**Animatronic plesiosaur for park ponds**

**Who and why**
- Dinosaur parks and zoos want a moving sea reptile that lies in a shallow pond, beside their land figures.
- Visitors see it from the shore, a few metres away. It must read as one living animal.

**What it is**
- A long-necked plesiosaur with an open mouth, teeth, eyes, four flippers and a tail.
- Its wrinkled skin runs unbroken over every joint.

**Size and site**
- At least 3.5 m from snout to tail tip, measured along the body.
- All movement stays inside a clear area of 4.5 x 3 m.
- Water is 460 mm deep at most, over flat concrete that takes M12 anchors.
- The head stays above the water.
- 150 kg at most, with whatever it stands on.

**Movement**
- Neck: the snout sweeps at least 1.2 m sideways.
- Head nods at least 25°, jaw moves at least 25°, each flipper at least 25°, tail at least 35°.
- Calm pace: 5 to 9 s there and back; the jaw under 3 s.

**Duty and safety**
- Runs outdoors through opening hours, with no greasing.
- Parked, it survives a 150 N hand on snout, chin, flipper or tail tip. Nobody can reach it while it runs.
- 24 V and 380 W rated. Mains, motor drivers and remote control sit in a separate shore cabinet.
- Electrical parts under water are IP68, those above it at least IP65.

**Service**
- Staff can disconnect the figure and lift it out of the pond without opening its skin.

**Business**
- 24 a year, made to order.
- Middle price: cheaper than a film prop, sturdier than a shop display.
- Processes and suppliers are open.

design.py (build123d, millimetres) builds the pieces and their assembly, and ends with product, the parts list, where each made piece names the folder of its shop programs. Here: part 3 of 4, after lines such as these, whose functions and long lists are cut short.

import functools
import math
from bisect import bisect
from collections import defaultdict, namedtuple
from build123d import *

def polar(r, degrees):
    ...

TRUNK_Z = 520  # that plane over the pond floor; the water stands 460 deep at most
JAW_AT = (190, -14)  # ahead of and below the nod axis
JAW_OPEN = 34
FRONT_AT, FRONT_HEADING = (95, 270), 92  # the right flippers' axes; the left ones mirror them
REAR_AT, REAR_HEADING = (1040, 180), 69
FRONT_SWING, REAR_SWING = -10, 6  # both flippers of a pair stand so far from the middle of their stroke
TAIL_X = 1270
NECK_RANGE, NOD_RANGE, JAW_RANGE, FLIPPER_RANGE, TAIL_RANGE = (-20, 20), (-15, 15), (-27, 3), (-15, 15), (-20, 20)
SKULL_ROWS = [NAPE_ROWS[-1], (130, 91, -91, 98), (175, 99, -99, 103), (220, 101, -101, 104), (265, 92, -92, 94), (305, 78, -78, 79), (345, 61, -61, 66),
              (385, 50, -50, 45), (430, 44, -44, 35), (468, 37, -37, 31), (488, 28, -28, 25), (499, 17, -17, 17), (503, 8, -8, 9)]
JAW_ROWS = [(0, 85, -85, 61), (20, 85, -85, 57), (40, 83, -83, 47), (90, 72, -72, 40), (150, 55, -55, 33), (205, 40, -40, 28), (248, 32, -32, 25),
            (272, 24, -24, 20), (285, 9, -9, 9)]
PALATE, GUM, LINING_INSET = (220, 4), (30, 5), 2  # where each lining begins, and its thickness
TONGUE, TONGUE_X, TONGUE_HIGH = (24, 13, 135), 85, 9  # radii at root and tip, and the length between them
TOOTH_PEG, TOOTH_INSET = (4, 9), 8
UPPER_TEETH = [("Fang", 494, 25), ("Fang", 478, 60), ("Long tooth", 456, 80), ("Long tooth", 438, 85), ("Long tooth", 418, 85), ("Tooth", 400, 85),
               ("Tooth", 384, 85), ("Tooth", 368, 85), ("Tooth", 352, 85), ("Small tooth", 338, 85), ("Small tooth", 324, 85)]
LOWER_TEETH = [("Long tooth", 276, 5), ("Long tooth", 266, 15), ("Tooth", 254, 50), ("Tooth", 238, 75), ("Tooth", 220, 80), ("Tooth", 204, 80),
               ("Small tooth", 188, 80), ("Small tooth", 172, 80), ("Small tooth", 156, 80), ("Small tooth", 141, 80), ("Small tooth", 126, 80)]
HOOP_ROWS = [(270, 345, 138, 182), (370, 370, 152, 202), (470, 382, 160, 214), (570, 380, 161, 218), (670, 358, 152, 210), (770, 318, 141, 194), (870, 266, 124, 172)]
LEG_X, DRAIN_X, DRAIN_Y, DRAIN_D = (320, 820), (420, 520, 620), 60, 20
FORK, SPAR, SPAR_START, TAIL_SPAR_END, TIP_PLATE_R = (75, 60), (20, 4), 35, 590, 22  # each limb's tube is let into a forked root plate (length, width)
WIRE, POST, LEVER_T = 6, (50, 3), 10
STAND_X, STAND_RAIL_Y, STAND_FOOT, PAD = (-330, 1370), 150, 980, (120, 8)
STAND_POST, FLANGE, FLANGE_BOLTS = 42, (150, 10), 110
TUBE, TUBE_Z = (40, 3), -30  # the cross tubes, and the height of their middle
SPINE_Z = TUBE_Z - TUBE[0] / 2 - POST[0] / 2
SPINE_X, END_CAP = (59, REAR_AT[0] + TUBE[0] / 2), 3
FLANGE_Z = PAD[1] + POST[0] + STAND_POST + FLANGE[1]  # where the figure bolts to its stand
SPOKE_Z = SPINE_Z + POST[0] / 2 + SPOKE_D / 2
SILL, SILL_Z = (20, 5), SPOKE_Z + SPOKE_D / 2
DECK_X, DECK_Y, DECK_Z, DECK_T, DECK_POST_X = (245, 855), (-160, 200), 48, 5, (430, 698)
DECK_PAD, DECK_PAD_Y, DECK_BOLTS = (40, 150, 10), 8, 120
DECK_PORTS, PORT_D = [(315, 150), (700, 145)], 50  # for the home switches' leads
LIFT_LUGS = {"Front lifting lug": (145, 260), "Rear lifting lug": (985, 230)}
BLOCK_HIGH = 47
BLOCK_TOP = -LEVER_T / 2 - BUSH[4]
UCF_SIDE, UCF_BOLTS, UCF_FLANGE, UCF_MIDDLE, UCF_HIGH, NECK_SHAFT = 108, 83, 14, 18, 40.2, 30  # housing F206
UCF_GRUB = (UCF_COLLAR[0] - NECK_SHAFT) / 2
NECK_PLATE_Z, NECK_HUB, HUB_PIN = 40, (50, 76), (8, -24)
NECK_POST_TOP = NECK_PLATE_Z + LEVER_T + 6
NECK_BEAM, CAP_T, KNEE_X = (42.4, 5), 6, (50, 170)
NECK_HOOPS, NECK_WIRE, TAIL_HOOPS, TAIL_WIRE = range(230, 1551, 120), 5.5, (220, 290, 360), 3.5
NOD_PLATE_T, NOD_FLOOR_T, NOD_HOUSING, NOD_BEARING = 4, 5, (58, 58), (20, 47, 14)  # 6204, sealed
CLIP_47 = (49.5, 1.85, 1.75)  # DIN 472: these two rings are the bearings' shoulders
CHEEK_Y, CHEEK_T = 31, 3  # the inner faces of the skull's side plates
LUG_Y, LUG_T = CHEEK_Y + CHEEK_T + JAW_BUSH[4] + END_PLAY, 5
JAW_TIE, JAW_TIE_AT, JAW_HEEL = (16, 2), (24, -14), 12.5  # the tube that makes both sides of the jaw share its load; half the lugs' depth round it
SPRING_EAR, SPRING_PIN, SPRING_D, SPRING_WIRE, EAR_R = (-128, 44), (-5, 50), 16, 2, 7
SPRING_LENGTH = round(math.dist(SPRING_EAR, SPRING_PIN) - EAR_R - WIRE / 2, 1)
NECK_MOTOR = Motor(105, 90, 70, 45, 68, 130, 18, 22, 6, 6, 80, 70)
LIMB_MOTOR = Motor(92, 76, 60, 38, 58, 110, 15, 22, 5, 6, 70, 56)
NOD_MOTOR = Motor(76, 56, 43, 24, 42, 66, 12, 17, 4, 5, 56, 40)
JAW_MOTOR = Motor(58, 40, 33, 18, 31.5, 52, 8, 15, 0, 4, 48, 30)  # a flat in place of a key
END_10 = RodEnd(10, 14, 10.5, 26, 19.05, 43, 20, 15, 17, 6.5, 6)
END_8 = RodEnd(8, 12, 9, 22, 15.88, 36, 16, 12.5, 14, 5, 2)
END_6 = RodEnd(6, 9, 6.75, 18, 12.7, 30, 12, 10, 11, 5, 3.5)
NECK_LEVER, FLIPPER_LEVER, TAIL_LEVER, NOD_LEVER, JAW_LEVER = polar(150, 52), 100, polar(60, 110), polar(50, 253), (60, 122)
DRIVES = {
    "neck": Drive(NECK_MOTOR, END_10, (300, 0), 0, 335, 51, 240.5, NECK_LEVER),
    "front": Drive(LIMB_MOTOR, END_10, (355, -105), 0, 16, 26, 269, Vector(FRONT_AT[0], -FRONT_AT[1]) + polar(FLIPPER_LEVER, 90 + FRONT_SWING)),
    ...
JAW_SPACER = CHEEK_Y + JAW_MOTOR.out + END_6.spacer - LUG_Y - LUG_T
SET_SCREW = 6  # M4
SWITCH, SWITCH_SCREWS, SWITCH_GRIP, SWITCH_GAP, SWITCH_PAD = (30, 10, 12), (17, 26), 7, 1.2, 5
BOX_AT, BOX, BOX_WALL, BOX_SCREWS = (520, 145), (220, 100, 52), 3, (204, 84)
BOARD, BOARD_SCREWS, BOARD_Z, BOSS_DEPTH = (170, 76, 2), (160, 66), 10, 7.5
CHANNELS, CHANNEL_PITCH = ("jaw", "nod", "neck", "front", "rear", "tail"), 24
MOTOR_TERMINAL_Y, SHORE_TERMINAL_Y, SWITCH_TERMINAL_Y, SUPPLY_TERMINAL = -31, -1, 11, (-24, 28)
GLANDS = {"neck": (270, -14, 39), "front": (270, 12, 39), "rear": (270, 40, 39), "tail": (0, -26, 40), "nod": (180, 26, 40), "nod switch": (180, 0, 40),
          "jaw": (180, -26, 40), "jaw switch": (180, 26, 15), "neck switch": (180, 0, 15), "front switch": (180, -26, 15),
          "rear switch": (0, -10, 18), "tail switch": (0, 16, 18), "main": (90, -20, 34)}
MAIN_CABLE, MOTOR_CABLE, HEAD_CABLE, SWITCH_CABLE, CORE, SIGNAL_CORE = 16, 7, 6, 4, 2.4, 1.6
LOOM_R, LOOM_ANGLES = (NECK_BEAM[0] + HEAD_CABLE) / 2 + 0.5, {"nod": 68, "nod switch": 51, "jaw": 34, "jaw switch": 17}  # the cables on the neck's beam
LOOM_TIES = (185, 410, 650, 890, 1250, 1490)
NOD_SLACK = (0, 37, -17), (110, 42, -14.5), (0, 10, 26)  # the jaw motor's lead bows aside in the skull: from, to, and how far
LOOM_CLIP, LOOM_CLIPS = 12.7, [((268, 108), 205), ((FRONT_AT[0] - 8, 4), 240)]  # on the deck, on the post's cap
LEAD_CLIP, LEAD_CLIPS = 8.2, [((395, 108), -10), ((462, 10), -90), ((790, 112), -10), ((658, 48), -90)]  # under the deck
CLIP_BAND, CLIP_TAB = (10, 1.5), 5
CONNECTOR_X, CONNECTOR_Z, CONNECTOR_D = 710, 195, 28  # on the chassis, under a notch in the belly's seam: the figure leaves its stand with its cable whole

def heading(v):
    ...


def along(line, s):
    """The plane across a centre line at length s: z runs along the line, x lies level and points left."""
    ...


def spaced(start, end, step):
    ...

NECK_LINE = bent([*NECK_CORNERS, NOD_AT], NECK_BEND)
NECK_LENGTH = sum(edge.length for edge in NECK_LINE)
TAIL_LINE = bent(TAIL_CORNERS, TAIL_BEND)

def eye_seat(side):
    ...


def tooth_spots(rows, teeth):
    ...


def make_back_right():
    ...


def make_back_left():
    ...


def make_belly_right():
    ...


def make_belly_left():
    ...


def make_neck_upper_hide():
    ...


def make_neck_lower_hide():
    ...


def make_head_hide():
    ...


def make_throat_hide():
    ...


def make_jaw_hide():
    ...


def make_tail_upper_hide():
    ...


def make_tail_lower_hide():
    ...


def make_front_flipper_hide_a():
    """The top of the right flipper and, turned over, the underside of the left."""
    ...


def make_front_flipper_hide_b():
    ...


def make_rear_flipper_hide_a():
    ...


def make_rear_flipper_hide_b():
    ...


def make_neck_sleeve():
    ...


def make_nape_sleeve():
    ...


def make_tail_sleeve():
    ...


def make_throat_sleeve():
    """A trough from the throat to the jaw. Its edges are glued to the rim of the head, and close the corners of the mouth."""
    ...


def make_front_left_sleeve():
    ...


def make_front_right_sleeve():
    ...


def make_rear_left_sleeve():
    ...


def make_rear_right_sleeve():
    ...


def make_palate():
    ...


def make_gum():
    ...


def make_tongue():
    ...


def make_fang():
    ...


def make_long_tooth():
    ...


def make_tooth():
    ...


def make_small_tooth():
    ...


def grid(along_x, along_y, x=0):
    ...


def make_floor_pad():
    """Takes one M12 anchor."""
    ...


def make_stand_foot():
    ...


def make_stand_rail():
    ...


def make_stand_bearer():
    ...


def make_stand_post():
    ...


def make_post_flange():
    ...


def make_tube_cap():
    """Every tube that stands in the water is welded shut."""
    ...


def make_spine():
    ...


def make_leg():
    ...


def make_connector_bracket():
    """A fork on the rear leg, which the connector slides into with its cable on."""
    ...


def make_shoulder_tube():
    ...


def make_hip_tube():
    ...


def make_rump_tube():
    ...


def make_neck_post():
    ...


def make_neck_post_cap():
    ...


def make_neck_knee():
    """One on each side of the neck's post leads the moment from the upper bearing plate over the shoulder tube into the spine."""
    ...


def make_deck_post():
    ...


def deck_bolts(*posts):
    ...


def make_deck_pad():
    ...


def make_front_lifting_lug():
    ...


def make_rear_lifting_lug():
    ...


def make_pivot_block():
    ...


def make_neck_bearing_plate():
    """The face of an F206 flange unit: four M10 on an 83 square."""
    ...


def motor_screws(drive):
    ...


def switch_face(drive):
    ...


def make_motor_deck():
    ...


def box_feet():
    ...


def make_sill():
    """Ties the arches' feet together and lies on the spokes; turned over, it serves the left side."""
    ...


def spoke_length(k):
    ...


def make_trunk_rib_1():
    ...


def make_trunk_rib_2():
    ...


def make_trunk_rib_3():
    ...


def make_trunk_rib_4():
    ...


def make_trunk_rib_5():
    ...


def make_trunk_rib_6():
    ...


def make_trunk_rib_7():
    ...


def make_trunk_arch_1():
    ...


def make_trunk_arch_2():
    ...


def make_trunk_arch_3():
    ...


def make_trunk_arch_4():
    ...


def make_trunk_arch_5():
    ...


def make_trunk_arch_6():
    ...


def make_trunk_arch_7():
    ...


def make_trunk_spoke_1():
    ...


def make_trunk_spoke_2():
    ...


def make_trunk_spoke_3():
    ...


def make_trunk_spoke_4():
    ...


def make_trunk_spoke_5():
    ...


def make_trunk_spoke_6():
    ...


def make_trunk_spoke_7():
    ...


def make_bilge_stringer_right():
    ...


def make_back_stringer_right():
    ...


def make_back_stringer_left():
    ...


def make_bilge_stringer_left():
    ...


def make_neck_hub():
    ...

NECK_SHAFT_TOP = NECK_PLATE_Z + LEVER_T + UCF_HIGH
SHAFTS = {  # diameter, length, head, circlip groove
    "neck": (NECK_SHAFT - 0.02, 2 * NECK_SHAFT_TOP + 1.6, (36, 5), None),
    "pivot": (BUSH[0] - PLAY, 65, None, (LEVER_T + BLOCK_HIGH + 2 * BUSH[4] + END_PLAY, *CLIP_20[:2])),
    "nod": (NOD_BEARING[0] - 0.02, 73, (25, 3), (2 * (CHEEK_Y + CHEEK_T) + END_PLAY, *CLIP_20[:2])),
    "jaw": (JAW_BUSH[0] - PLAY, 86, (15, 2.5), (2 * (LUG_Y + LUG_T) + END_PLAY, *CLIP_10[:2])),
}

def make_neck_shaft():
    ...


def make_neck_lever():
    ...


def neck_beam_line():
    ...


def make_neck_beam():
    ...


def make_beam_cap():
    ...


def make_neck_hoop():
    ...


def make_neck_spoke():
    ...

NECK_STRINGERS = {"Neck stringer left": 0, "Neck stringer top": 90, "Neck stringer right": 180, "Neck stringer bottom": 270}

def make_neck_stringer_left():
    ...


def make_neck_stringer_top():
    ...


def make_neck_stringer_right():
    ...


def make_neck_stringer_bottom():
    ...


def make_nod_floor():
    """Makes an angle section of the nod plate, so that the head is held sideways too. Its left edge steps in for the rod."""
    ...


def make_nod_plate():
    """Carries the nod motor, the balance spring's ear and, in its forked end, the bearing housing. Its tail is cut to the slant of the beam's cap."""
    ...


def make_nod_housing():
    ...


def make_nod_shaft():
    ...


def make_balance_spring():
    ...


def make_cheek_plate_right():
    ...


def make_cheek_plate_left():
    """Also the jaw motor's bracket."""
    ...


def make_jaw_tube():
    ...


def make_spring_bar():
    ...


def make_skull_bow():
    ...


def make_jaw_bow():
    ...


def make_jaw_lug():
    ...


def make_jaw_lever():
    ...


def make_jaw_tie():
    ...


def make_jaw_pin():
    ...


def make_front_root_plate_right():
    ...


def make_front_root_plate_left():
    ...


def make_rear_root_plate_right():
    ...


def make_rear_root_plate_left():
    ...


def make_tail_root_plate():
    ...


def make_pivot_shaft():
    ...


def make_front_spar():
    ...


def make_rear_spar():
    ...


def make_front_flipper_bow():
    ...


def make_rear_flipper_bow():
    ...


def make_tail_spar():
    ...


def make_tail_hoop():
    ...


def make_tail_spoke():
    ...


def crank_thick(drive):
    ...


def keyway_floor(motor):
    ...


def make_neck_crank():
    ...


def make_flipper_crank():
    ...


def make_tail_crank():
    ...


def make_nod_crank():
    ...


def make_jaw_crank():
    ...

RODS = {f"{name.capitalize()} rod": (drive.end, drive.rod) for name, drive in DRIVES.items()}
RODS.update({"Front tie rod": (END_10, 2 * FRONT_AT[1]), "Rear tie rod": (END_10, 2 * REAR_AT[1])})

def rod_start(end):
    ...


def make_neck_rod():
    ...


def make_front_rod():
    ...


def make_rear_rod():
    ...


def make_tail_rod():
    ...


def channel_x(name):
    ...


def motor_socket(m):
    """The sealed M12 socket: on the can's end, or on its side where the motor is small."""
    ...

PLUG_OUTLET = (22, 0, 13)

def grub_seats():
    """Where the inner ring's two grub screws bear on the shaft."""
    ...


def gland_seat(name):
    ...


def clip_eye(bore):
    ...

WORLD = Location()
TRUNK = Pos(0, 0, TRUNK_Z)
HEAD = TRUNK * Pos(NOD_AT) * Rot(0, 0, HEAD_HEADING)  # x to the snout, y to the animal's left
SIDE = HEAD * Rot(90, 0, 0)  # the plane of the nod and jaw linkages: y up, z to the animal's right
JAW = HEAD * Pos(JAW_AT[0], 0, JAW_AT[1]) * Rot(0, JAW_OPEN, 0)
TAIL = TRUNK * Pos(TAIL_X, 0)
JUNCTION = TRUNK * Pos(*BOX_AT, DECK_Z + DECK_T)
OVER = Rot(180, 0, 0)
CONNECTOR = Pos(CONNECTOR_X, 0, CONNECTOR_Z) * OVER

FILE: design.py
LOOM_SEATS = [TRUNK * Pos(*at, z + DECK_T) * Rot(0, 0, turn) for (at, turn), z in zip(LOOM_CLIPS, (DECK_Z, NECK_POST_TOP))]
LEAD_SEATS = [TRUNK * Pos(*at, DECK_Z) * Rot(0, 0, turn + 180) * OVER for at, turn in LEAD_CLIPS]
END_PIECES = {END_10: ("Rod end", "Jam nut", "Rod spacer"), END_8: ("Nod rod end", "Nod jam nut", "Nod pin spacer"), END_6: ("Small rod end", "Small jam nut", "Small rod spacer")}
X, Y, Z = Vector(1, 0, 0), Vector(0, 1, 0), Vector(0, 0, 1)
places, bodies, joins, joints, loops, drives, order, slings, plugs, switches = defaultdict(list), defaultdict(list), [], [], [], [], [], [], {}, {}


def point(frame, *at):
    return (frame * Pos(Vector(*at))).position


def way(frame, *v):
    return point(frame, *v) - frame.position


def aimed(at, z_dir, x_dir=None):
    return Plane(at, x_dir=x_dir, z_dir=z_dir).location


def put(piece, body, at):
    """Places one more copy of a piece on a body, and gives its name."""
    places[piece].append(at)
    bodies[body].append(f"{piece}-{len(places[piece])}")
    return bodies[body][-1]


def step(steps, copies, *moves):
    """Fits copies: moves lead from their place outward."""
    names = [copies] if isinstance(copies, str) else copies
    if len(moves) == 1:
        steps.append({"put": names, "from": moves[0].normalized(), "travel": round(moves[0].length)})
    else:
        steps.append({"put": names, **({"path": moves} if moves else {})})
    return copies


def group(steps, name, inner, *moves):
    steps.append({"group": name, "steps": inner})
    step(steps, "@" + name, *moves)


def join(how, copy, *others):
    joins.extend([copy, other, how] for other in others)
    return copy


def hinge(name, on, moves, frame, at, limits=None, axis=Z):
    joints.append({"name": name, "type": "hinge", "on": on, "moves": moves, "at": point(frame, at), "axis": way(frame, axis), **({"range": list(limits)} if limits else {})})


def weldment(body, frame):
    """The steps of a MIG or TIG welded frame, and a function that adds a piece to it and welds it to others."""
    steps = []

    def weld(piece, at, moves, *to):
        return join("weld", step(steps, put(piece, body, frame * at), *(way(frame, move) for move in moves)), *to)
    return steps, weld


def build_stand():
    steps, weld = weldment("frame", WORLD)
    level, top = PAD[1] + POST[0] / 2, PAD[1] + POST[0]
    rail = lambda side, *to: weld("Stand rail", aimed((STAND_X[0], side * STAND_RAIL_Y, level), X), [Y * side * 60], *to)
    right = rail(1)
    bearers = [weld("Stand bearer", aimed((x, POST[0] / 2 - STAND_RAIL_Y, level), Y), [Z * 80], right) for x in LEG_X]
    left = rail(-1, *bearers)
    for x in (STAND_X[0] - POST[0] / 2, STAND_X[1] + POST[0] / 2):
        foot = weld("Stand foot", aimed((x, -STAND_FOOT / 2, level), Y), [Z * 80], left, right)
        for side in (1, -1):
            weld("Floor pad", Pos(x, side * STAND_FOOT / 2) * Rot(0, 0, 90 - 90 * side), [Y * side * 100], foot)
            weld("Tube cap", aimed((x, side * STAND_FOOT / 2, level), Y * side, X), [Y * side * 100], foot)
    for x, bearer in zip(LEG_X, bearers):
        weld("Post flange", Pos(x, 0, FLANGE_Z - FLANGE[1]), [Z * 40], weld("Stand post", Pos(x, 0, top), [Z * 40], bearer))
    order.extend(steps)


def half_cage(weld, kind, stringers, move):
    """The ribs or the arches of the trunk, laid over their two stringers in a jig."""
    right = weld(f"{stringers} stringer right", WORLD, [])
    first = weld(f"Trunk {kind} 1", Pos(HOOP_ROWS[0][0], 0), [move], right)
    left = weld(f"{stringers} stringer left", WORLD, [-move], first)
    return [first] + [weld(f"Trunk {kind} {k + 1}", Pos(HOOP_ROWS[k][0], 0), [move], right, left) for k in range(1, len(HOOP_ROWS))]


def build_back(bellies):
    """Nothing under the back needs grease or a new fuse. Its cage only lies on the spokes: for an overhaul the skin is slit along the flanks and round the lifting lugs, and it lifts off."""
    steps, weld = weldment("frame", TRUNK)
    arches = half_cage(weld, "arch", "Back", Z * 300)
    for at in (Pos(0, 0, SILL_Z), Pos(0, 0, SILL_Z + SILL[1]) * OVER):
        weld("Sill", at, [Z * -60], *arches)
    halves = [join("glue", step(steps, put(piece, "frame", TRUNK), Z * 260), *arches, belly) for piece, belly in zip(("Back right", "Back left"), bellies)]
    join("glue", *halves)
    group(order, "back", steps, Z * 400)
    return halves


def build_chassis():
    """The welded chassis with the belly's cage, bolted on the stand. Gives the pivot blocks, and the ribs and tubes that the belly is glued to."""
    steps, weld = weldment("frame", TRUNK)
    belly_ribs = half_cage(weld, "rib", "Bilge", Z * -300)
    spokes = [weld(f"Trunk spoke {k + 1}", aimed((row[0], -spoke_length(k) / 2, SPOKE_Z), Y, Z), [Z * 80], belly_ribs[k]) for k, row in enumerate(HOOP_ROWS)]
    spine = weld("Spine", aimed((SPINE_X[0], 0, SPINE_Z), X), [X * -900], *spokes)
    for x, out in zip(SPINE_X, (-X, X)):
        weld("Tube cap", aimed((x, 0, SPINE_Z), out, Y), [out * 60], spine)
    for x in DECK_POST_X:
        weld("Deck pad", Pos(x, 0, DECK_Z - DECK_PAD[2]), [Z * 60], weld("Deck post", Pos(x, 0, SPINE_Z + POST[0] / 2), [Z * 120], spine))
    for x in LEG_X:
        leg = weld("Leg", Pos(x, 0, FLANGE_Z + FLANGE[1] - TRUNK_Z), [Z * -160], spine)
        weld("Post flange", Pos(x, 0, FLANGE_Z - TRUNK_Z), [Z * -40], leg)
    weld("Connector bracket", Pos(CONNECTOR_X, 0, CONNECTOR_Z - TRUNK_Z), [X * -60], leg)
    for piece, (x, _) in LIFT_LUGS.items():
        weld(piece, aimed((x, LEVER_T / 2, SPINE_Z + POST[0] / 2), -Y, X), [Z * 200], spine)
    blocks, tubes = {}, {}
    for name, piece, (x, y) in (("front", "Shoulder tube", FRONT_AT), ("rear", "Hip tube", REAR_AT)):
        tubes[name] = weld(piece, aimed((x, TUBE[0] / 2 - y, TUBE_Z), Y), [Z * 240], spine)
        for side, sign in (("left", -1), ("right", 1)):
            blocks[f"{name} {side} flipper"] = weld("Pivot block", Pos(x, sign * y, BLOCK_TOP), [Z * 240], tubes[name])
    tubes["tail"] = weld("Rump tube", aimed((SPINE_X[1], 0, TUBE_Z), X), [X * 60], tubes["rear"])
    blocks["tail"] = weld("Pivot block", Pos(TAIL_X, 0, BLOCK_TOP), [X * 60], tubes["tail"])
    weld("Neck bearing plate", Pos(0, 0, -NECK_PLATE_Z - LEVER_T), [X * -60], tubes["front"], spine)
    post = weld("Neck post", Pos(FRONT_AT[0], 0, TUBE_Z + TUBE[0] / 2), [Z * 200], tubes["front"])
    weld("Neck post cap", Pos(FRONT_AT[0], 0, NECK_POST_TOP), [Z * 60], post)
    knees = [weld("Neck knee", aimed(Y * y, -Y, X), [Z * 200], post, spine) for y in (TUBE[0] / 2 + DECK_T, -TUBE[0] / 2)]
    weld("Neck bearing plate", Pos(0, 0, NECK_PLATE_Z), [X * -160], post, *knees)
    group(order, "chassis", steps, Z * 200)
    holes = [p for x in LEG_X for p in grid(FLANGE_BOLTS, FLANGE_BOLTS, x)]
    step(order, [put("Flange bolt", "frame", Pos(p + Z * (FLANGE_Z + FLANGE[1]))) for p in holes], Z * 45, X * -900)
    step(order, [put("Flange nut", "frame", Pos(p + Z * (FLANGE_Z - FLANGE[1])) * OVER) for p in holes], Z * -30)
    return blocks, [*belly_ribs, *tubes.values()]


def cage(weld, name, line, lengths, tube, tube_d, free_end):
    """Hoops that are slid along a tube from its free end, each onto two spokes."""
    hoops = []
    for s in lengths:
        at = along(line, s)
        spokes = [weld(f"{name} spoke", aimed(at.origin + out * tube_d / 2, out, at.z_dir), [out * 120], tube) for out in (at.y_dir, -at.y_dir)]
        stops = [at.origin, at.offset(math.copysign(10, free_end - s)).origin, *(along(line, t).origin for t in spaced(s, free_end, 100)[1:])]
        hoops.append(weld(f"{name} hoop", at.location, [b - a for a, b in zip(stops, stops[1:])], *spokes))
    return hoops


def build_neck():
    """Gives the stringers, which the foam is glued to."""
    seats = [TRUNK * aimed(Z * side * (NECK_PLATE_Z + LEVER_T), Z * side, X) for side in (1, -1)]
    for seat in seats:
        step(order, [put("Neck bearing", "frame", seat), put("Neck bearing outer ring", "frame", seat), put("Neck bearing inner ring", "neck", seat)], way(seat, Z * 80))
        step(order, [put("Bearing bolt", "frame", seat * Pos(p + Z * UCF_FLANGE)) for p in grid(UCF_BOLTS, UCF_BOLTS)], way(seat, Z * 80))
    steps, weld = weldment("neck", TRUNK)
    beam = weld("Neck beam", WORLD, [])
    hoops = cage(weld, "Neck", NECK_LINE, NECK_HOOPS[4::-1], beam, NECK_BEAM[0], -80) + cage(weld, "Neck", NECK_LINE, NECK_HOOPS[5:], beam, NECK_BEAM[0], NECK_LENGTH)
    hub = weld("Neck hub", WORLD, [X * 60], beam)
    weld("Neck lever", Pos(0, 0, -LEVER_T / 2), [NECK_LEVER], hub)
    crest = along(NECK_LINE, NECK_HOOPS[6])
    stringers = [weld(piece, WORLD, [crest.x_dir.rotate(Axis((0, 0, 0), crest.z_dir), turn) * 400], *hoops) for piece, turn in NECK_STRINGERS.items()]
    end, side = along(neck_beam_line()[-1:], neck_beam_line()[-1].length), TRUNK.inverse() * SIDE
    cap = weld("Beam cap", end.location, [end.z_dir * 40], beam)
    web = weld("Nod plate", side * Pos(0, 0, -NOD_PLATE_T / 2), [way(side, X * 80)], cap)
    floor = weld("Nod floor", TRUNK.inverse() * HEAD * Pos(0, 0, -NOD_HOUSING[0] / 2 - NOD_FLOOR_T), [way(side, X * 20), Z * -80], cap, web)
    housing = weld("Nod housing", side, [way(side, X * 80)], web, floor)
    for sign in (1, -1):
        seat = SIDE * aimed(Z * sign * (NOD_HOUSING[1] / 2 - NOD_BEARING[2]), Z * sign)
        step(steps, put("Bore circlip", "neck", seat * Pos(0, 0, -CLIP_47[2])), way(seat, Z * 50))
        join("press", step(steps, [put("Nod bearing", "neck", seat), put("Nod bearing inner ring", "head", seat)], way(seat, Z * 50))[0], housing)
    group(order, "neck", steps, X * -300)
    neck_shaft = step(order, put("Neck shaft", "neck", TRUNK * Pos(0, 0, NECK_SHAFT_TOP) * OVER), Z * 220)
    for at in [seat * grub.offset(UCF_GRUB).location for seat in seats for grub in grub_seats()]:
        step(order, put("Bearing grub screw", "neck", at), way(at, Z * 120))
    join("press", step(order, put("Hub pin", "neck", TRUNK * aimed((0, -NECK_HUB[0] / 2, HUB_PIN[1]), Y)), Y * -120), hub, neck_shaft)
    hinge("neck swing", "frame", "neck", TRUNK, (0, 0), NECK_RANGE)
    return stringers


def circlip_on(body, piece, on, frame, sizes):
    return step(order, put(piece, body, frame * Pos(0, 0, sizes[3][0] + 0.05)), way(frame, Z * 30))


def build_head():
    """Gives the copies that the head's, throat's and jaw's foam is glued to."""
    shims = [put("Nod shim", "head", SIDE * aimed(Z * sign * NOD_HOUSING[1] / 2, Z * sign)) for sign in (1, -1)]
    steps, weld = weldment("head", HEAD)
    flat, outer = Rot(90, 0, 0), CHEEK_Y + CHEEK_T
    left = weld("Cheek plate left", flat * Pos(0, 0, -outer), [])
    ties = [weld(piece, flat * Pos(*at, -outer), [Y * -40], left) for piece, at in (("Jaw tube", JAW_AT), ("Spring bar", SPRING_PIN))]
    right = weld("Cheek plate right", flat * Pos(0, 0, CHEEK_Y), [Y * -40], *ties)
    skull = weld("Skull bow", WORLD, [X * 80], left, right)
    for sign in (1, -1):
        join("press", step(steps, put("Jaw bush", "head", SIDE * aimed((*JAW_AT, sign * outer), Z * sign)), way(SIDE, Z * sign * 30)), ties[0])
    group(order, "skull", steps, way(HEAD, X * 120))
    step(order, shims, way(HEAD, Z * -90))
    seat = SIDE * Pos(0, 0, -outer)
    circlip_on("head", "Circlip", step(order, put("Nod shaft", "head", seat), way(seat, Z * -110)), seat, SHAFTS["nod"])
    hinge("head nod", "neck", "head", HEAD, (0, 0), NOD_RANGE, Y)
    steps, weld = weldment("jaw", JAW)
    bow = weld("Jaw bow", WORLD, [])
    lugs = [weld(piece, flat * Pos(0, 0, z), [Z * 40], bow) for piece, z in (("Jaw lever", -LUG_Y - LUG_T), ("Jaw lug", LUG_Y))]
    weld("Jaw tie", flat * Pos(*JAW_TIE_AT, -LUG_Y), [Z * -40], *lugs)
    weld("Jaw rod spacer", flat * Pos(polar(*JAW_LEVER) - Z * (LUG_Y + LUG_T + JAW_SPACER)), [Y * 40], lugs[0])
    group(order, "jaw", steps, way(HEAD, Z * -140))
    seat = JAW * flat * Pos(0, 0, -LUG_Y - LUG_T)
    circlip_on("jaw", "Jaw circlip", step(order, put("Jaw pin", "jaw", seat), way(seat, Z * -110)), seat, SHAFTS["jaw"])
    hinge("jaw", "head", "jaw", JAW, (0, 0), JAW_RANGE, Y)
    return skull, bow


def hang_limb(body, block, frame, root_piece, fill, limits):
    """A limb's frame is welded round its shaft, which drops into two bushes and takes a circlip."""
    axis = Pos(frame.position)
    for z, sign in ((BLOCK_TOP, 1), (BLOCK_TOP - BLOCK_HIGH, -1)):
        join("press", step(order, put("Pivot bush", "frame", axis * aimed(Z * z, Z * sign)), Z * sign * 60), block)
    steps, weld = weldment(body, frame)
    root = weld(root_piece, Pos(0, 0, -LEVER_T / 2), [])
    seat = axis * Pos(0, 0, LEVER_T / 2) * OVER
    pivot = join("weld", step(steps, put("Pivot shaft", body, seat), Z * -40), root)
    spar = fill(weld, root)
    group(order, body, steps, Z * 260)
    circlip_on(body, "Circlip", pivot, seat, SHAFTS["pivot"])
    hinge(body, "frame", body, axis, (0, 0), limits)
    return spar


def flipper_frame(at, turn, swing, sign):
    return TRUNK * Pos(at[0], sign * at[1]) * Rot(0, 0, sign * turn + swing) * Rot(90 - 90 * sign, 0, 0)


def build_limbs(blocks):
    """Gives each limb's body, frame, spar and the names of its two halves of hide."""
    limbs = []
    for name, at, turn, swing in (("Front", FRONT_AT, FRONT_HEADING, FRONT_SWING), ("Rear", REAR_AT, REAR_HEADING, REAR_SWING)):
        def paddle(weld, root):
            spar = weld(f"{name} spar", aimed(X * SPAR_START, X, -Y), [X * 80], root)
            bow = weld(f"{name} flipper bow", WORLD, [X * 40, Z * 100], root, spar)
            weld(f"{name} tip plate", Pos(0, 0, -WIRE / 2), [Z * 60], spar, bow)
            return spar

        for side, sign in (("left", -1), ("right", 1)):
            body, frame = f"{name.lower()} {side} flipper", flipper_frame(at, turn, swing, sign)
            spar = hang_limb(body, blocks[body], frame, f"{name} root plate {side}", paddle, [end - swing for end in FLIPPER_RANGE])
            limbs.append((body, frame, spar, f"{name} flipper hide A", f"{name} flipper hide B"))

    def tail(weld, root):
        spar = weld("Tail spar", WORLD, [X * 80], root)
        cage(weld, "Tail", TAIL_LINE, TAIL_HOOPS, spar, SPAR[0], TAIL_SPAR_END + 60)
        return spar

    return limbs + [("tail", TAIL, hang_limb("tail", blocks["tail"], TAIL, "Tail root plate", tail, TAIL_RANGE), "Tail upper hide", "Tail lower hide")]


def link(stage, piece, frame, first, second, z, *moves):
    """A rod with two rod ends between (body, place) and (body, place), at height z of the linkage's plane."""
    (e, centres), body, steps = RODS[piece], piece.lower(), []
    eye, jam, _ = END_PIECES[e]
    ends = [frame * Pos(a + Z * z) * Rot(0, 0, heading(b - a)) for a, b in ((first[1], second[1]), (second[1], first[1]))]
    step(steps, put(piece, body, ends[0] * aimed(X * rod_start(e), X)))
    for end, (carrier, _) in zip(ends, (first, second)):
        step(steps, put(jam, body, end * aimed(X * e.reach, X, Y)), way(end, X * -40))
        step(steps, [put(eye, body, end), put(eye + " ball", carrier, end)], way(end, X * -40))
    group(stage, body, steps, *(way(frame, move) for move in moves))
    hinge(body, first[0], body, frame, first[1] + Z * z)  # both ends are ball joints, which turn in this one plane
    loops.append({"between": [body, second[0]], "at": point(frame, second[1] + Z * z), "axis": way(frame, Z)})


def crank_drive(stage, name, motor, crank_piece, base, frame, face, thick, motor_moves, plug_turn=0):
    """Fits a gearmotor on a plate whose upper side is at z = face, with its crank and home switch under it. Gives the crank pin's place and the rod's height."""
    d, body = DRIVES[name], f"{name} crank"
    m, at = d.motor, Vector(d.at)
    far = (d.eye - at).length
    turn = heading(d.eye - at) - math.degrees(math.acos((d.throw ** 2 + far ** 2 - d.rod ** 2) / (2 * d.throw * far)))
    seat, turned, below = frame * Pos(at + Z * face) * Rot(0, 0, d.can), frame * Pos(at + Z * face) * Rot(0, 0, turn), way(frame, -Z)
    unit = step(stage, [put(motor, base, seat), put(motor + " shaft", body, turned)], *(way(frame, move) for move in motor_moves))
    screw = {6: "Motor bolt", 5: "Nod motor screw", 4: "Button screw"}[m.screw]
    step(stage, [put(screw, base, frame * Pos(p + Z * (face - thick)) * OVER) for p in motor_screws(d)], below * 60)
    plugs[name] = seat * motor_socket(m).location * Rot(0, 0, plug_turn)
    step(stage, put("Motor plug", base, plugs[name]), way(plugs[name], Z * 9), Z * 30)
    pad = SWITCH_PAD if base == "frame" else 0
    switches[name] = frame * Pos(switch_face(d) + Z * (face - thick - pad)) * Rot(0, 0, d.switch) * OVER
    if pad:
        step(stage, put("Switch pad", base, switches[name] * Pos(0, 0, -pad)), below * 60)
    step(stage, put("Home switch", base, switches[name]), below * 60)
    step(stage, [put("Long switch screw" if pad else "Switch screw", base, switches[name] * Pos(x, 0, SWITCH_GRIP)) for x in SWITCH_SCREWS], below * 60)
    step(stage, put(crank_piece, body, turned * Pos(0, 0, -m.out)), below * 60)
    tip = keyway_floor(m) - 0.3 if m.key else m.shaft / 2 - 1  # the set screw bears on the key or the flat
    step(stage, put("Set screw", body, turned * aimed((-tip - SET_SCREW, 0, crank_thick(d) / 2 - m.out), -X)), way(turned, X * -10), below * 60)
    hinge(body, base, body, frame, at + Z * (face - m.out))
    pin, spacer = at + polar(d.throw, turn), d.end.spacer
    step(stage, put(END_PIECES[d.end][2], body, frame * Pos(pin + Z * (face - m.out - spacer))), below * 60)
    return unit, pin, face - m.out - spacer - d.end.wide / 2


def rate(joint, unit, torque, speed):
    drives.append({"joint": joint, "by": unit, "rated": torque, "peak": 2 * torque, "speed": speed, "brake": False})  # the worm holds the pose


def screw_clip(stage, piece, seat):
    step(stage, put(piece, "frame", seat), way(seat, Z * 60))
    step(stage, put("Button screw", "frame", seat * Pos(0, 0, 2 * CLIP_BAND[1])), way(seat, Z * 60))


def build_trunk_drives():
    """The deck is fitted out and wired on the bench, connector and all, then lowered onto its pads with its rods over the levers."""
    deck, ends = [], []
    step(deck, put("Motor deck", "frame", TRUNK * Pos(0, 0, DECK_Z)))
    for at in DECK_PORTS:
        join("snap", step(deck, put("Grommet", "frame", TRUNK * Pos(*at, DECK_Z + DECK_T / 2)), Z * 40), "Motor deck-1")
    build_junction_box(deck)
    screw_clip(deck, "Loom clip", LOOM_SEATS[0])
    for seat in LEAD_SEATS:
        screw_clip(deck, "Lead clip", seat)
    # The least torque at the joint over a turn of the crank: neck 69, front flippers 54, rear flippers 56 and tail 42 N m, before the rods' losses.
    for name, motor, crank_piece, moved, joint, torque, speed, plug_turn in (
            ("rear", "Limb gearmotor", "Flipper crank", "rear left flipper", "rear left flipper", 50, 16, 180),
            ("tail", "Limb gearmotor", "Tail crank", "tail", "tail", 40, 21, 90),
            ("front", "Limb gearmotor", "Flipper crank", "front left flipper", "front left flipper", 50, 16, 0),
            ("neck", "Neck gearmotor", "Neck crank", "neck", "neck swing", 65, 17, 0)):
        eye = DRIVES[name].eye
        unit, pin, z = crank_drive(deck, name, motor, crank_piece, "frame", TRUNK, DECK_Z + DECK_T, DECK_T, [Z * 120], plug_turn)
        link(deck, f"{name.capitalize()} rod", TRUNK, (f"{name} crank", pin), (moved, eye), z, Z * -80)
        step(deck, put("Rod bolt", f"{name} crank", TRUNK * Pos(pin + Z * (z - END_10.wide / 2)) * OVER), Z * -80)
        step(order, put("Rod spacer", moved, TRUNK * Pos(eye + Z * LEVER_T / 2)), Z * 120)
        ends.append(put("Rod bolt", moved, TRUNK * Pos(eye + Z * (z + END_10.wide / 2))))
        rate(joint, unit, torque, speed)
    group(order, "deck", deck, Z * 300)
    step(order, [put("Deck bolt", "frame", TRUNK * Pos(p + Z * (DECK_Z + DECK_T))) for p in deck_bolts(*DECK_POST_X)], Z * 120)
    step(order, ends, Z * 120)
    screw_clip(order, "Loom clip", LOOM_SEATS[1])
    socket = []
    step(socket, put("Base connector", "frame", CONNECTOR))
    step(socket, put("Connector nut", "frame", CONNECTOR * Pos(0, 0, -DECK_T) * OVER), Z * 60)
    group(order, "connector", socket, X * -60, Y * 400)
    for name, (x, y), turn in (("front", FRONT_AT, FRONT_SWING), ("rear", REAR_AT, 180 + REAR_SWING)):  # a tie rod under the levers takes the right flipper along
        eyes = [(f"{name} {side} flipper", Vector(x, sign * y) + polar(FLIPPER_LEVER, turn)) for side, sign in (("left", -1), ("right", 1))]
        for body, eye in eyes:
            step(order, put("Rod spacer", body, TRUNK * Pos(eye - Z * LEVER_T / 2) * OVER), Z * -80, Y * eye.Y * 3)
        link(order, f"{name.capitalize()} tie rod", TRUNK, *eyes, -z, Z * -10, Y * -700)
        for body, eye in eyes:
            step(order, put("Rod bolt", body, TRUNK * Pos(eye - Z * (z + END_10.wide / 2)) * OVER), Z * -80, Y * eye.Y * 3)


def build_head_drives():
    # The least torque over a turn of the crank: nod 22.4, jaw 6.6 N m. The jaw's stroke ends with the teeth between each other and the gums apart.
    for name, base, moved, joint, face, thick, moves, torque, speed in (("nod", "neck", "head", "head nod", NOD_PLATE_T / 2, NOD_PLATE_T, [Z * 90], 22, 16),
                                                                        ("jaw", "head", "jaw", "jaw", -CHEEK_Y, CHEEK_T, [Z * 18, Y * 90], 6.5, 47)):
        title, eye, wide = name.capitalize(), DRIVES[name].eye, DRIVES[name].end.wide
        unit, pin, z = crank_drive(order, name, f"{title} gearmotor", f"{title} crank", base, SIDE, face, thick, moves)
        out, ball = way(SIDE, -Z), z - wide / 2
        # the nod's rod lies between the cheeks and the jaw's outside its lever, on the spacer that is welded there: the bolt's head, the nut
        head, seat = (-CHEEK_Y - CHEEK_T, CHEEK_Y + CHEEK_T) if name == "nod" else (ball, -LUG_Y)
        away = Y * (-90 if name == "nod" else 90)
        if name == "nod":
            step(order, put("Nod pin spacer", moved, SIDE * Pos(eye - Z * CHEEK_Y)), way(SIDE, away))
        link(order, f"{title} rod", SIDE, (f"{name} crank", pin), (moved, eye), z, away)
        if name == "nod":
            step(order, put("Nod rod spacer", moved, SIDE * Pos(eye + Z * (ball + wide))), way(SIDE, away))
        step(order, put("Nod pin bolt" if name == "nod" else "Crank pin bolt", f"{name} crank", SIDE * Pos(pin + Z * ball) * OVER), out * 50)
        step(order, put(f"{title} lever bolt", moved, SIDE * Pos(eye + Z * head) * OVER), out * 100)
        step(order, put("Nod lever nut" if name == "nod" else "Lever nut", moved, SIDE * Pos(eye + Z * seat)), out * -14, way(SIDE, away))
        rate(joint, unit, torque, speed)
    pull = (Vector(SPRING_PIN) - Vector(SPRING_EAR)).normalized()
    spring = SIDE * aimed(Vector(SPRING_EAR) + pull * EAR_R, pull)
    return {"copy": step(order, put("Balance spring", "neck", spring), Z * 60), "from": ["neck", spring.position], "to": ["head", point(spring, Z * SPRING_LENGTH)]}


def build_junction_box(deck):
    steps = []
    step(steps, put("Junction box", "frame", JUNCTION))
    for name in GLANDS:
        piece, seat = "Main gland" if name == "main" else "Gland", JUNCTION * gland_seat(name).location
        step(steps, put(piece, "frame", seat), way(seat, Z * 40))
        step(steps, put(piece + " nut", "frame", seat * Pos(0, 0, -BOX_WALL) * OVER), way(seat, Z * -12), Z * 80)
    step(steps, put("Drive board", "frame", JUNCTION * Pos(0, 0, BOARD_Z)), Z * 80)
    step(steps, [put("Board screw", "frame", JUNCTION * Pos(p + Z * (BOARD_Z + BOARD[2]))) for p in grid(*BOARD_SCREWS)], Z * 80)
    step(steps, put("Junction box lid", "frame", JUNCTION * Pos(0, 0, BOX[2])), Z * 40)
    step(steps, [put("Lid screw", "frame", JUNCTION * Pos(p + Z * (BOX[2] + BOX_WALL))) for p in grid(*BOX_SCREWS)], Z * 40)
    group(deck, "junction box", steps, Z * 80)
    step(deck, [put("Button screw", "frame", TRUNK * Pos(p + Z * (DECK_Z + DECK_T + BOX_WALL))) for p in box_feet()], Z * 160)


def tie_loom():
    for s in LOOM_TIES:
        order.append({"put": [join("tie", put("Cable tie", "neck", TRUNK * along(NECK_LINE, s).location), "Neck beam-1")], "in_place": "tied"})

def build_hide(belly_frame, stringers, skull, jaw_bow, limbs):
    """Waterproof contact adhesive holds the bare foam on the frames and closes its seams; the sleeves are wrapped round the joints and glued on their spigots.
    Only then is the skin laid on: stretch cloth and 1.2 mm of silicone, which run unbroken round every limb and over every seam and cuff."""
    def glue(piece, body, at, moves, *to):
        return join("glue", step(order, put(piece, body, at), *moves), *to)

    def wrap(piece, body, other, at, *to):
        cloth = join("glue", put(piece, body, at), *to)
        order.append({"put": [cloth], "in_place": "wound"})
        slings.append([cloth, body, other])

    halves = {}
    for body, frame, spar, first, second in limbs:
        top = glue(first, body, frame, [way(frame, Z * 120)], spar)
        halves[body] = top, glue(second, body, frame, [way(frame, Z * -120)], spar, top)
    mouth = way(HEAD * Rot(0, JAW_OPEN / 2, 0), X * 400)
    jaw = glue("Jaw hide", "jaw", JAW, [way(JAW, Z * -100)], jaw_bow)
    gum = glue("Gum", "jaw", JAW, [mouth], jaw)
    glue("Tongue", "jaw", JAW * Pos(TONGUE_X, 0, GUM[1]), [mouth], gum)
    head = glue("Head hide", "head", HEAD, [Z * 160], skull)
    throat = glue("Throat hide", "head", HEAD, [Z * -160], head)
    palate = glue("Palate", "head", HEAD * Pos(0, 0, -PALATE[1]), [mouth], head)
    for body, face, rows, teeth, bed in (("head", HEAD * Pos(0, 0, -PALATE[1]) * OVER, SKULL_ROWS, UPPER_TEETH, palate), ("jaw", JAW * Pos(0, 0, GUM[1]), JAW_ROWS, LOWER_TEETH, gum)):
        row = [join("glue", put(kind, body, face * Pos(x, y) * Rot(0, 0, lean)), bed) for kind, x, y, lean in tooth_spots(rows, teeth)]
        step(order, row, way(face, Z * TOOTH_PEG[1]), mouth)
    for side in (1, -1):
        seat = HEAD * eye_seat(side).location
        glue("Eye", "head", seat, [way(seat, Z * 60)], head)
    slings.append([glue("Throat sleeve", "head", HEAD, [Z * -160], head, throat, jaw), "head", "jaw"])
    crest = glue("Neck upper hide", "neck", TRUNK, [Z * 200], stringers[1])
    neck = crest, glue("Neck lower hide", "neck", TRUNK, [Z * -200], stringers[3], crest)
    bellies = []
    for piece, sign in (("Belly right", 1), ("Belly left", -1)):  # they close round the legs and the main cable
        bellies.append(glue(piece, "frame", TRUNK, [Vector(0, sign * 25, -20), Z * -110, Y * sign * 500], *belly_frame, *bellies))
    backs = build_back(bellies)
    wrap("Nape sleeve", "neck", "head", HEAD, *neck, head, throat)
    wrap("Neck sleeve", "neck", "frame", TRUNK, *bellies, *backs, *neck)
    wrap("Tail sleeve", "frame", "tail", TAIL, *bellies, *backs, *halves["tail"])
    for name, at, turn in (("Front", FRONT_AT, FRONT_HEADING), ("Rear", REAR_AT, REAR_HEADING)):
        for side, sign, belly, back in zip(("right", "left"), (1, -1), bellies, backs):
            limb = f"{name.lower()} {side} flipper"
            wrap(f"{name} {side} sleeve", "frame", limb, flipper_frame(at, turn, 0, sign), belly, back, *halves[limb])


def harness():
    """Every cable from its gland to its plug or switch, and in the box the cores from the glands to the board's terminals."""
    cables = []

    def on(body, frame, *points):
        return [[body, point(frame, *p)] for p in points]

    def run(d, *through, finish="black rubber"):
        cables.append({"d": d, "finish": finish, "through": list(through)})

    def from_gland(name, d, *through):
        seat = JUNCTION * gland_seat(name).location
        run(d, *(["frame", point(seat, Z * z), way(seat, Z)] for z in (-8, 32 if name == "main" else 23)), *through)

    def core(name, d, finish, aside, x, y, entry):
        """entry: 1 if the terminal opens toward +y, else -1."""
        seat, top = JUNCTION * gland_seat(name).location, BOARD_Z + BOARD[2]
        toward = min(max((gland_seat(name).origin.X - x) / 2, -6 * d), 6 * d)
        run(d, ["frame", point(seat, *aside, -8), way(seat, -Z)], *on("frame", JUNCTION, (x + toward, y + entry * 10, top + 24)),
            ["frame", point(JUNCTION, x, y + entry * 4, top + 4), Vector(0, -entry, -2).normalized()], finish=finish)

    def clipped(seat, bore, sense, aside=0, up=0):
        return ["frame", point(seat, clip_eye(bore) + Vector(0, aside, up)), way(seat, X * sense)]

    def under_deck(k, aside=0):
        return [clipped(LEAD_SEATS[k], LEAD_CLIP, -1, aside)]

    def up_the_neck(name, aside, up):
        """Through the clips on deck and post, in a loop of slack round the neck's bearing, and along the beam inside the hoops at an angle round it."""
        beside = [along(NECK_LINE, s).from_local_coords(polar(LOOM_R, LOOM_ANGLES[name])) for s in (135, 160, *spaced(LOOM_TIES[0], NECK_HOOPS[-1] + 40, 50))]
        return ([clipped(seat, LOOM_CLIP, 1, aside, up) for seat in LOOM_SEATS] + on("frame", TRUNK, (50 + aside, -86 - aside, 56 + up))
                + on("neck", TRUNK, (-48, -76 - aside, 18 + up), *beside))

    def slack_bow(start, end, aside):
        """What the lead gives up as the head nods down."""
        return on("head", SIDE, *(start + (end - start) * u + aside * math.sin(math.pi * u) ** 2 for u in spaced(0, 0.9, 0.1)))

    routes = {"neck": [], "front": [], "rear": [], "tail": on("frame", TRUNK, (690, 84, 100), (670, 44, 122), (634, 27, 132)),
              "neck switch": on("frame", TRUNK, (345, 151, 69), (310, 146, 57), (333, 126, 36)) + under_deck(0, -2) + on("frame", TRUNK, (456, 92, 40)) + under_deck(1, -2)
              + on("frame", TRUNK, (466, -38, 33), (436, -58, 29), (410, -52, 32)),
              "front switch": on("frame", TRUNK, (340, 174, 70), (306, 161, 54), (332, 140, 33)) + under_deck(0, 2) + on("frame", TRUNK, (459, 95, 40)) + under_deck(1, 2)
              + on("frame", TRUNK, (470, -58, 39)),
              "rear switch": on("frame", TRUNK, (680, 144, 70), (708, 139, 52), (686, 106, 34)) + under_deck(3) + on("frame", TRUNK, (652, -80, 38)),
              "tail switch": on("frame", TRUNK, (678, 160, 68), (700, 156, 51), (728, 146, 38)) + under_deck(2) + on("frame", TRUNK, (865, 92, 40), (882, 52, 38)),
              "nod": up_the_neck("nod", -3.1, 0) + on("neck", SIDE, (-200, 34, -4), (-140, 36, 19)),
              "nod switch": up_the_neck("nod switch", 0, 4.1) + on("neck", SIDE, (-180, 34, -14), (-125, 36, -14), (-97, 36, -13), (-80, 18, -10)),
              "jaw": up_the_neck("jaw", 3.1, 0) + on("neck", SIDE, (-180, 31, -22), (-70, 37, -22)) + slack_bow(*map(Vector, NOD_SLACK)),
              "jaw switch": up_the_neck("jaw switch", 0, -4.1) + on("neck", SIDE, (-180, 28, -30), (-70, 33, -29)) + on("head", SIDE, (0, 37, -25), (50, 44, -27), (84, 46, -33), (110, 47, -36), (126, 30, -39))}
    for name in CHANNELS:
        body, x = {"nod": "neck", "jaw": "head"}.get(name, "frame"), channel_x(name)
        from_gland(name, MOTOR_CABLE if body == "frame" else HEAD_CABLE, *routes[name], [body, point(plugs[name], *PLUG_OUTLET), way(plugs[name], -X)])
        from_gland(name + " switch", SWITCH_CABLE, *routes[name + " switch"], [body, point(switches[name], SWITCH[0], 0, SWITCH[2] / 2), way(switches[name], -X)])
        for side, colour in ((-1, "red plastic"), (1, "blue plastic")):
            core(name, CORE, colour, (side * 1.3, 0), x + side * 2.54, MOTOR_TERMINAL_Y, 1)
            core("main", CORE, colour, (-x / 12, side * 1.3 - 1), x + side * 2.54, SHORE_TERMINAL_Y, -1)
        core(name + " switch", CORE, "brown plastic", (0, 0), x, SWITCH_TERMINAL_Y, 1)  # three cores, twisted
        core("main", SIGNAL_CORE, "white plastic", (-x / 12, 3), x + 7.62, SHORE_TERMINAL_Y, -1)  # HOME
    for side, colour in ((-1, "red plastic"), (1, "blue plastic")):
        core("main", SIGNAL_CORE, colour, (-side, -5), SUPPLY_TERMINAL[0] + side * 2.54, SUPPLY_TERMINAL[1], -1)
    from_gland("main", MAIN_CABLE, *on("frame", TRUNK, (540, 270, 69), (538, 288, 26), (536, 270, -17), (545, 195, -68), (655, 52, -118)),
               ["frame", point(TRUNK, CONNECTOR_X, 0, -205), -Z], ["frame", point(CONNECTOR, Z * -40), -Z])
    return cables


def copies(name, piece):
    return [at * piece for at in places[name]]


# ================================================================ materials
def made_of(material, finish):
    return lambda folder: {"folder": folder, "material": material, "finish": finish}


foam = made_of("foam", "#5b8fd6 paint")  # closed-cell, self-skinning polyurethane, which takes up no water; the cloth and silicone skin is its coat
fabric = made_of("fabric", "#5b8fd6 paint")  # four-way stretch cloth, soaked in the same silicone
rubber = made_of("rubber EPDM", "#d9566f plastic")  # glued on the bare foam, and masked while the skin is laid on
resin = made_of("resin", "#f3dfb8 plastic")
steel = made_of("mild steel S235", "#3f4a38 paint")
lug_steel = made_of("mild steel S235", "#5b8fd6 paint")  # in the skin's colour, since the lugs stand out of it
stainless = made_of("stainless steel 304", "stainless steel")
board = made_of("FR4", "green plastic")
NECK_BEARING = "stainless four-bolt flange unit of size F206 for use under water, grease-free polymer plain bearing with locking sleeve, bore 30"
MOTOR_NAMES = {NECK_MOTOR: "worm and spur gear motor 24 V 100 W, 375:1, 8 rpm, 25 N m, shaft 18 mm, IP67",
               LIMB_MOTOR: "worm and spur gear motor 24 V 60 W, 300:1, 10 rpm, 15 N m, shaft 15 mm, IP67",
               NOD_MOTOR: "worm and spur gear motor 24 V 25 W, 300:1, 10 rpm, 6 N m, shaft 12 mm, IP67",
               JAW_MOTOR: "worm gear motor 24 V 30 rpm, 1.8 N m, 58 x 40, shaft 8 mm, IP65"}


def bought(name, material, finish, grams, *threads):
    return {"bought": name, "material": material, "finish": finish, "grams": grams, **({"threads": list(threads)} if threads else {})}


def fastener(name):
    """A4 stainless, bolts of class 80. Every screw in tapped metal goes in with medium threadlocker; every through bolt has a lock nut."""
    return {"bought": name, "material": "stainless steel 316", "finish": "stainless steel"}


def thread(male, d, pitch, start, end):
    return {"male": male, "d": d, "pitch": pitch, "from": start, "to": end}


def rod_end_thread(e, pitch):
    return thread(False, e.d, pitch, X * e.reach, X * (e.reach - e.thread))


def motor_unit(m, grams):
    screws = [thread(False, m.screw, {4: 0.7, 5: 0.8, 6: 1}[m.screw], p, p + Z * 2 * m.screw) for p in grid(m.along, m.across, m.length / 2 - m.end)]
    return bought(MOTOR_NAMES[m], "aluminium A380", "dark grey paint", grams, *screws, thread(True, 12, 1, motor_socket(m).origin, motor_socket(m).offset(7).origin))


def box_threads():
    return ([thread(False, 3, 0.5, p + Z * BOARD_Z, p + Z * (BOARD_Z - BOSS_DEPTH)) for p in grid(*BOARD_SCREWS)]
            + [thread(False, 4, 0.7, p + Z * BOX[2], p + Z * (BOX[2] - 10)) for p in grid(*BOX_SCREWS)])


if __name__ == "__main__":
    build_stand()
    blocks, belly_frame = build_chassis()
    stringers = build_neck()
    skull, jaw_bow = build_head()
    limbs = build_limbs(blocks)
    build_trunk_drives()
    balance = build_head_drives()
    tie_loom()
    build_hide(belly_frame, stringers, skull, jaw_bow, limbs)

    assembly = Compound(children=[
        *copies("Back right", make_back_right()),  # Back right
        *copies("Throat hide", make_throat_hide()),  # Throat hide
        *copies("Jaw hide", make_jaw_hide()),  # Jaw hide
        *copies("Throat sleeve", make_throat_sleeve()),  # Throat sleeve
        *copies("Nape sleeve", make_nape_sleeve()),  # Nape sleeve
        *copies("Head hide", make_head_hide()),  # Head hide
        *copies("Neck sleeve", make_neck_sleeve()),  # Neck sleeve
        *copies("Back left", make_back_left()),  # Back left
        *copies("Front flipper hide A", make_front_flipper_hide_a()),  # Front flipper hide A
        *copies("Front flipper hide B", make_front_flipper_hide_b()),  # Front flipper hide B
        *copies("Front right sleeve", make_front_right_sleeve()),  # Front right sleeve
        *copies("Front left sleeve", make_front_left_sleeve()),  # Front left sleeve
        *copies("Neck upper hide", make_neck_upper_hide()),  # Neck upper hide
        *copies("Belly right", make_belly_right()),  # Belly right
        *copies("Rear flipper hide A", make_rear_flipper_hide_a()),  # Rear flipper hide A
        *copies("Rear flipper hide B", make_rear_flipper_hide_b()),  # Rear flipper hide B
        *copies("Rear right sleeve", make_rear_right_sleeve()),  # Rear right sleeve
        *copies("Rear left sleeve", make_rear_left_sleeve()),  # Rear left sleeve
        *copies("Neck lower hide", make_neck_lower_hide()),  # Neck lower hide
        *copies("Tail upper hide", make_tail_upper_hide()),  # Tail upper hide
        *copies("Tail lower hide", make_tail_lower_hide()),  # Tail lower hide
        *copies("Tail sleeve", make_tail_sleeve()),  # Tail sleeve
        *copies("Belly left", make_belly_left()),  # Belly left
        *copies("Palate", make_palate()),  # Palate
        *copies("Gum", make_gum()),  # Gum
        *copies("Tongue", make_tongue()),  # Tongue
        *copies("Fang", make_fang()),  # Fang
        *copies("Long tooth", make_long_tooth()),  # Long tooth
        *copies("Tooth", make_tooth()),  # Tooth
        *copies("Small tooth", make_small_tooth()),  # Small tooth
        *copies("Stand foot", make_stand_foot()),  # Stand foot
        *copies("Stand post", make_stand_post()),  # Stand post
        *copies("Spine", make_spine()),  # Spine
        *copies("Leg", make_leg()),  # Leg
        *copies("Stand rail", make_stand_rail()),  # Stand rail
        *copies("Stand bearer", make_stand_bearer()),  # Stand bearer
        *copies("Shoulder tube", make_shoulder_tube()),  # Shoulder tube
        *copies("Hip tube", make_hip_tube()),  # Hip tube
        *copies("Rump tube", make_rump_tube()),  # Rump tube
        *copies("Neck post", make_neck_post()),  # Neck post
        *copies("Deck post", make_deck_post()),  # Deck post
        *copies("Floor pad", make_floor_pad()),  # Floor pad
        *copies("Post flange", make_post_flange()),  # Post flange
        *copies("Connector bracket", make_connector_bracket()),  # Connector bracket
        *copies("Beam cap", make_beam_cap()),  # Beam cap
        *copies("Tube cap", make_tube_cap()),  # Tube cap
        *copies("Neck post cap", make_neck_post_cap()),  # Neck post cap
        *copies("Neck knee", make_neck_knee()),  # Neck knee
        *copies("Sill", make_sill()),  # Sill
        *copies("Nod floor", make_nod_floor()),  # Nod floor
        *copies("Neck bearing plate", make_neck_bearing_plate()),  # Neck bearing plate
        *copies("Deck pad", make_deck_pad()),  # Deck pad
        *copies("Front lifting lug", make_front_lifting_lug()),  # Front lifting lug
        *copies("Rear lifting lug", make_rear_lifting_lug()),  # Rear lifting lug
        *copies("Neck lever", make_neck_lever()),  # Neck lever
        *copies("Motor deck", make_motor_deck()),  # Motor deck
        *copies("Nod plate", make_nod_plate()),  # Nod plate
        *copies("Cheek plate left", make_cheek_plate_left()),  # Cheek plate left
        *copies("Cheek plate right", make_cheek_plate_right()),  # Cheek plate right
        *copies("Jaw lug", make_jaw_lug()),  # Jaw lug
        *copies("Jaw lever", make_jaw_lever()),  # Jaw lever
        *copies("Jaw tie", make_jaw_tie()),  # Jaw tie
        *copies("Pivot block", make_pivot_block()),  # Pivot block
        *copies("Neck hub", make_neck_hub()),  # Neck hub
        *copies("Trunk rib 1", make_trunk_rib_1()),  # Trunk rib 1
        *copies("Trunk rib 2", make_trunk_rib_2()),  # Trunk rib 2
        *copies("Trunk rib 3", make_trunk_rib_3()),  # Trunk rib 3
        *copies("Trunk rib 4", make_trunk_rib_4()),  # Trunk rib 4
        *copies("Trunk rib 5", make_trunk_rib_5()),  # Trunk rib 5
        *copies("Trunk rib 6", make_trunk_rib_6()),  # Trunk rib 6
        *copies("Trunk rib 7", make_trunk_rib_7()),  # Trunk rib 7
        *copies("Trunk arch 1", make_trunk_arch_1()),  # Trunk arch 1
        *copies("Trunk arch 2", make_trunk_arch_2()),  # Trunk arch 2
        *copies("Trunk arch 3", make_trunk_arch_3()),  # Trunk arch 3
        *copies("Trunk arch 4", make_trunk_arch_4()),  # Trunk arch 4
        *copies("Trunk arch 5", make_trunk_arch_5()),  # Trunk arch 5
        *copies("Trunk arch 6", make_trunk_arch_6()),  # Trunk arch 6
        *copies("Trunk arch 7", make_trunk_arch_7()),  # Trunk arch 7
        *copies("Trunk spoke 1", make_trunk_spoke_1()),  # Trunk spoke 1
        *copies("Trunk spoke 2", make_trunk_spoke_2()),  # Trunk spoke 2
        *copies("Trunk spoke 3", make_trunk_spoke_3()),  # Trunk spoke 3
        *copies("Trunk spoke 4", make_trunk_spoke_4()),  # Trunk spoke 4
        *copies("Trunk spoke 5", make_trunk_spoke_5()),  # Trunk spoke 5
        *copies("Trunk spoke 6", make_trunk_spoke_6()),  # Trunk spoke 6
        *copies("Trunk spoke 7", make_trunk_spoke_7()),  # Trunk spoke 7
        *copies("Bilge stringer right", make_bilge_stringer_right()),  # Bilge stringer right
        *copies("Back stringer right", make_back_stringer_right()),  # Back stringer right
        *copies("Back stringer left", make_back_stringer_left()),  # Back stringer left
        *copies("Bilge stringer left", make_bilge_stringer_left()),  # Bilge stringer left
        *copies("Neck beam", make_neck_beam()),  # Neck beam
        *copies("Neck hoop", make_neck_hoop()),  # Neck hoop
        *copies("Neck spoke", make_neck_spoke()),  # Neck spoke
        *copies("Spring bar", make_spring_bar()),  # Spring bar
        *copies("Neck stringer left", make_neck_stringer_left()),  # Neck stringer left
        *copies("Neck stringer top", make_neck_stringer_top()),  # Neck stringer top
        *copies("Neck stringer right", make_neck_stringer_right()),  # Neck stringer right
        *copies("Neck stringer bottom", make_neck_stringer_bottom()),  # Neck stringer bottom
        *copies("Skull bow", make_skull_bow()),  # Skull bow
        *copies("Jaw bow", make_jaw_bow()),  # Jaw bow
        *copies("Nod housing", make_nod_housing()),  # Nod housing
        *copies("Jaw tube", make_jaw_tube()),  # Jaw tube
        *copies("Neck shaft", make_neck_shaft()),  # Neck shaft
        *copies("Pivot shaft", make_pivot_shaft()),  # Pivot shaft
        *copies("Nod shaft", make_nod_shaft()),  # Nod shaft
        *copies("Jaw pin", make_jaw_pin()),  # Jaw pin
        *copies("Balance spring", make_balance_spring()),  # Balance spring
        *copies("Front root plate right", make_front_root_plate_right()),  # Front root plate right
        *copies("Front root plate left", make_front_root_plate_left()),  # Front root plate left
        *copies("Rear root plate right", make_rear_root_plate_right()),  # Rear root plate right
        *copies("Rear root plate left", make_rear_root_plate_left()),  # Rear root plate left
        *copies("Tail root plate", make_tail_root_plate()),  # Tail root plate
        *copies("Front spar", make_front_spar()),  # Front spar
        *copies("Front flipper bow", make_front_flipper_bow()),  # Front flipper bow
        *copies("Rear spar", make_rear_spar()),  # Rear spar
        *copies("Rear flipper bow", make_rear_flipper_bow()),  # Rear flipper bow
        *copies("Tail spar", make_tail_spar()),  # Tail spar
        *copies("Tail hoop", make_tail_hoop()),  # Tail hoop
        *copies("Tail spoke", make_tail_spoke()),  # Tail spoke
        *copies("Neck crank", make_neck_crank()),  # Neck crank
        *copies("Flipper crank", make_flipper_crank()),  # Flipper crank
        *copies("Tail crank", make_tail_crank()),  # Tail crank
        *copies("Nod crank", make_nod_crank()),  # Nod crank
        *copies("Jaw crank", make_jaw_crank()),  # Jaw crank
        *copies("Neck rod", make_neck_rod()),  # Neck rod
        *copies("Front rod", make_front_rod()),  # Front rod
        *copies("Rear rod", make_rear_rod()),  # Rear rod
        *copies("Tail rod", make_tail_rod()),  # Tail rod
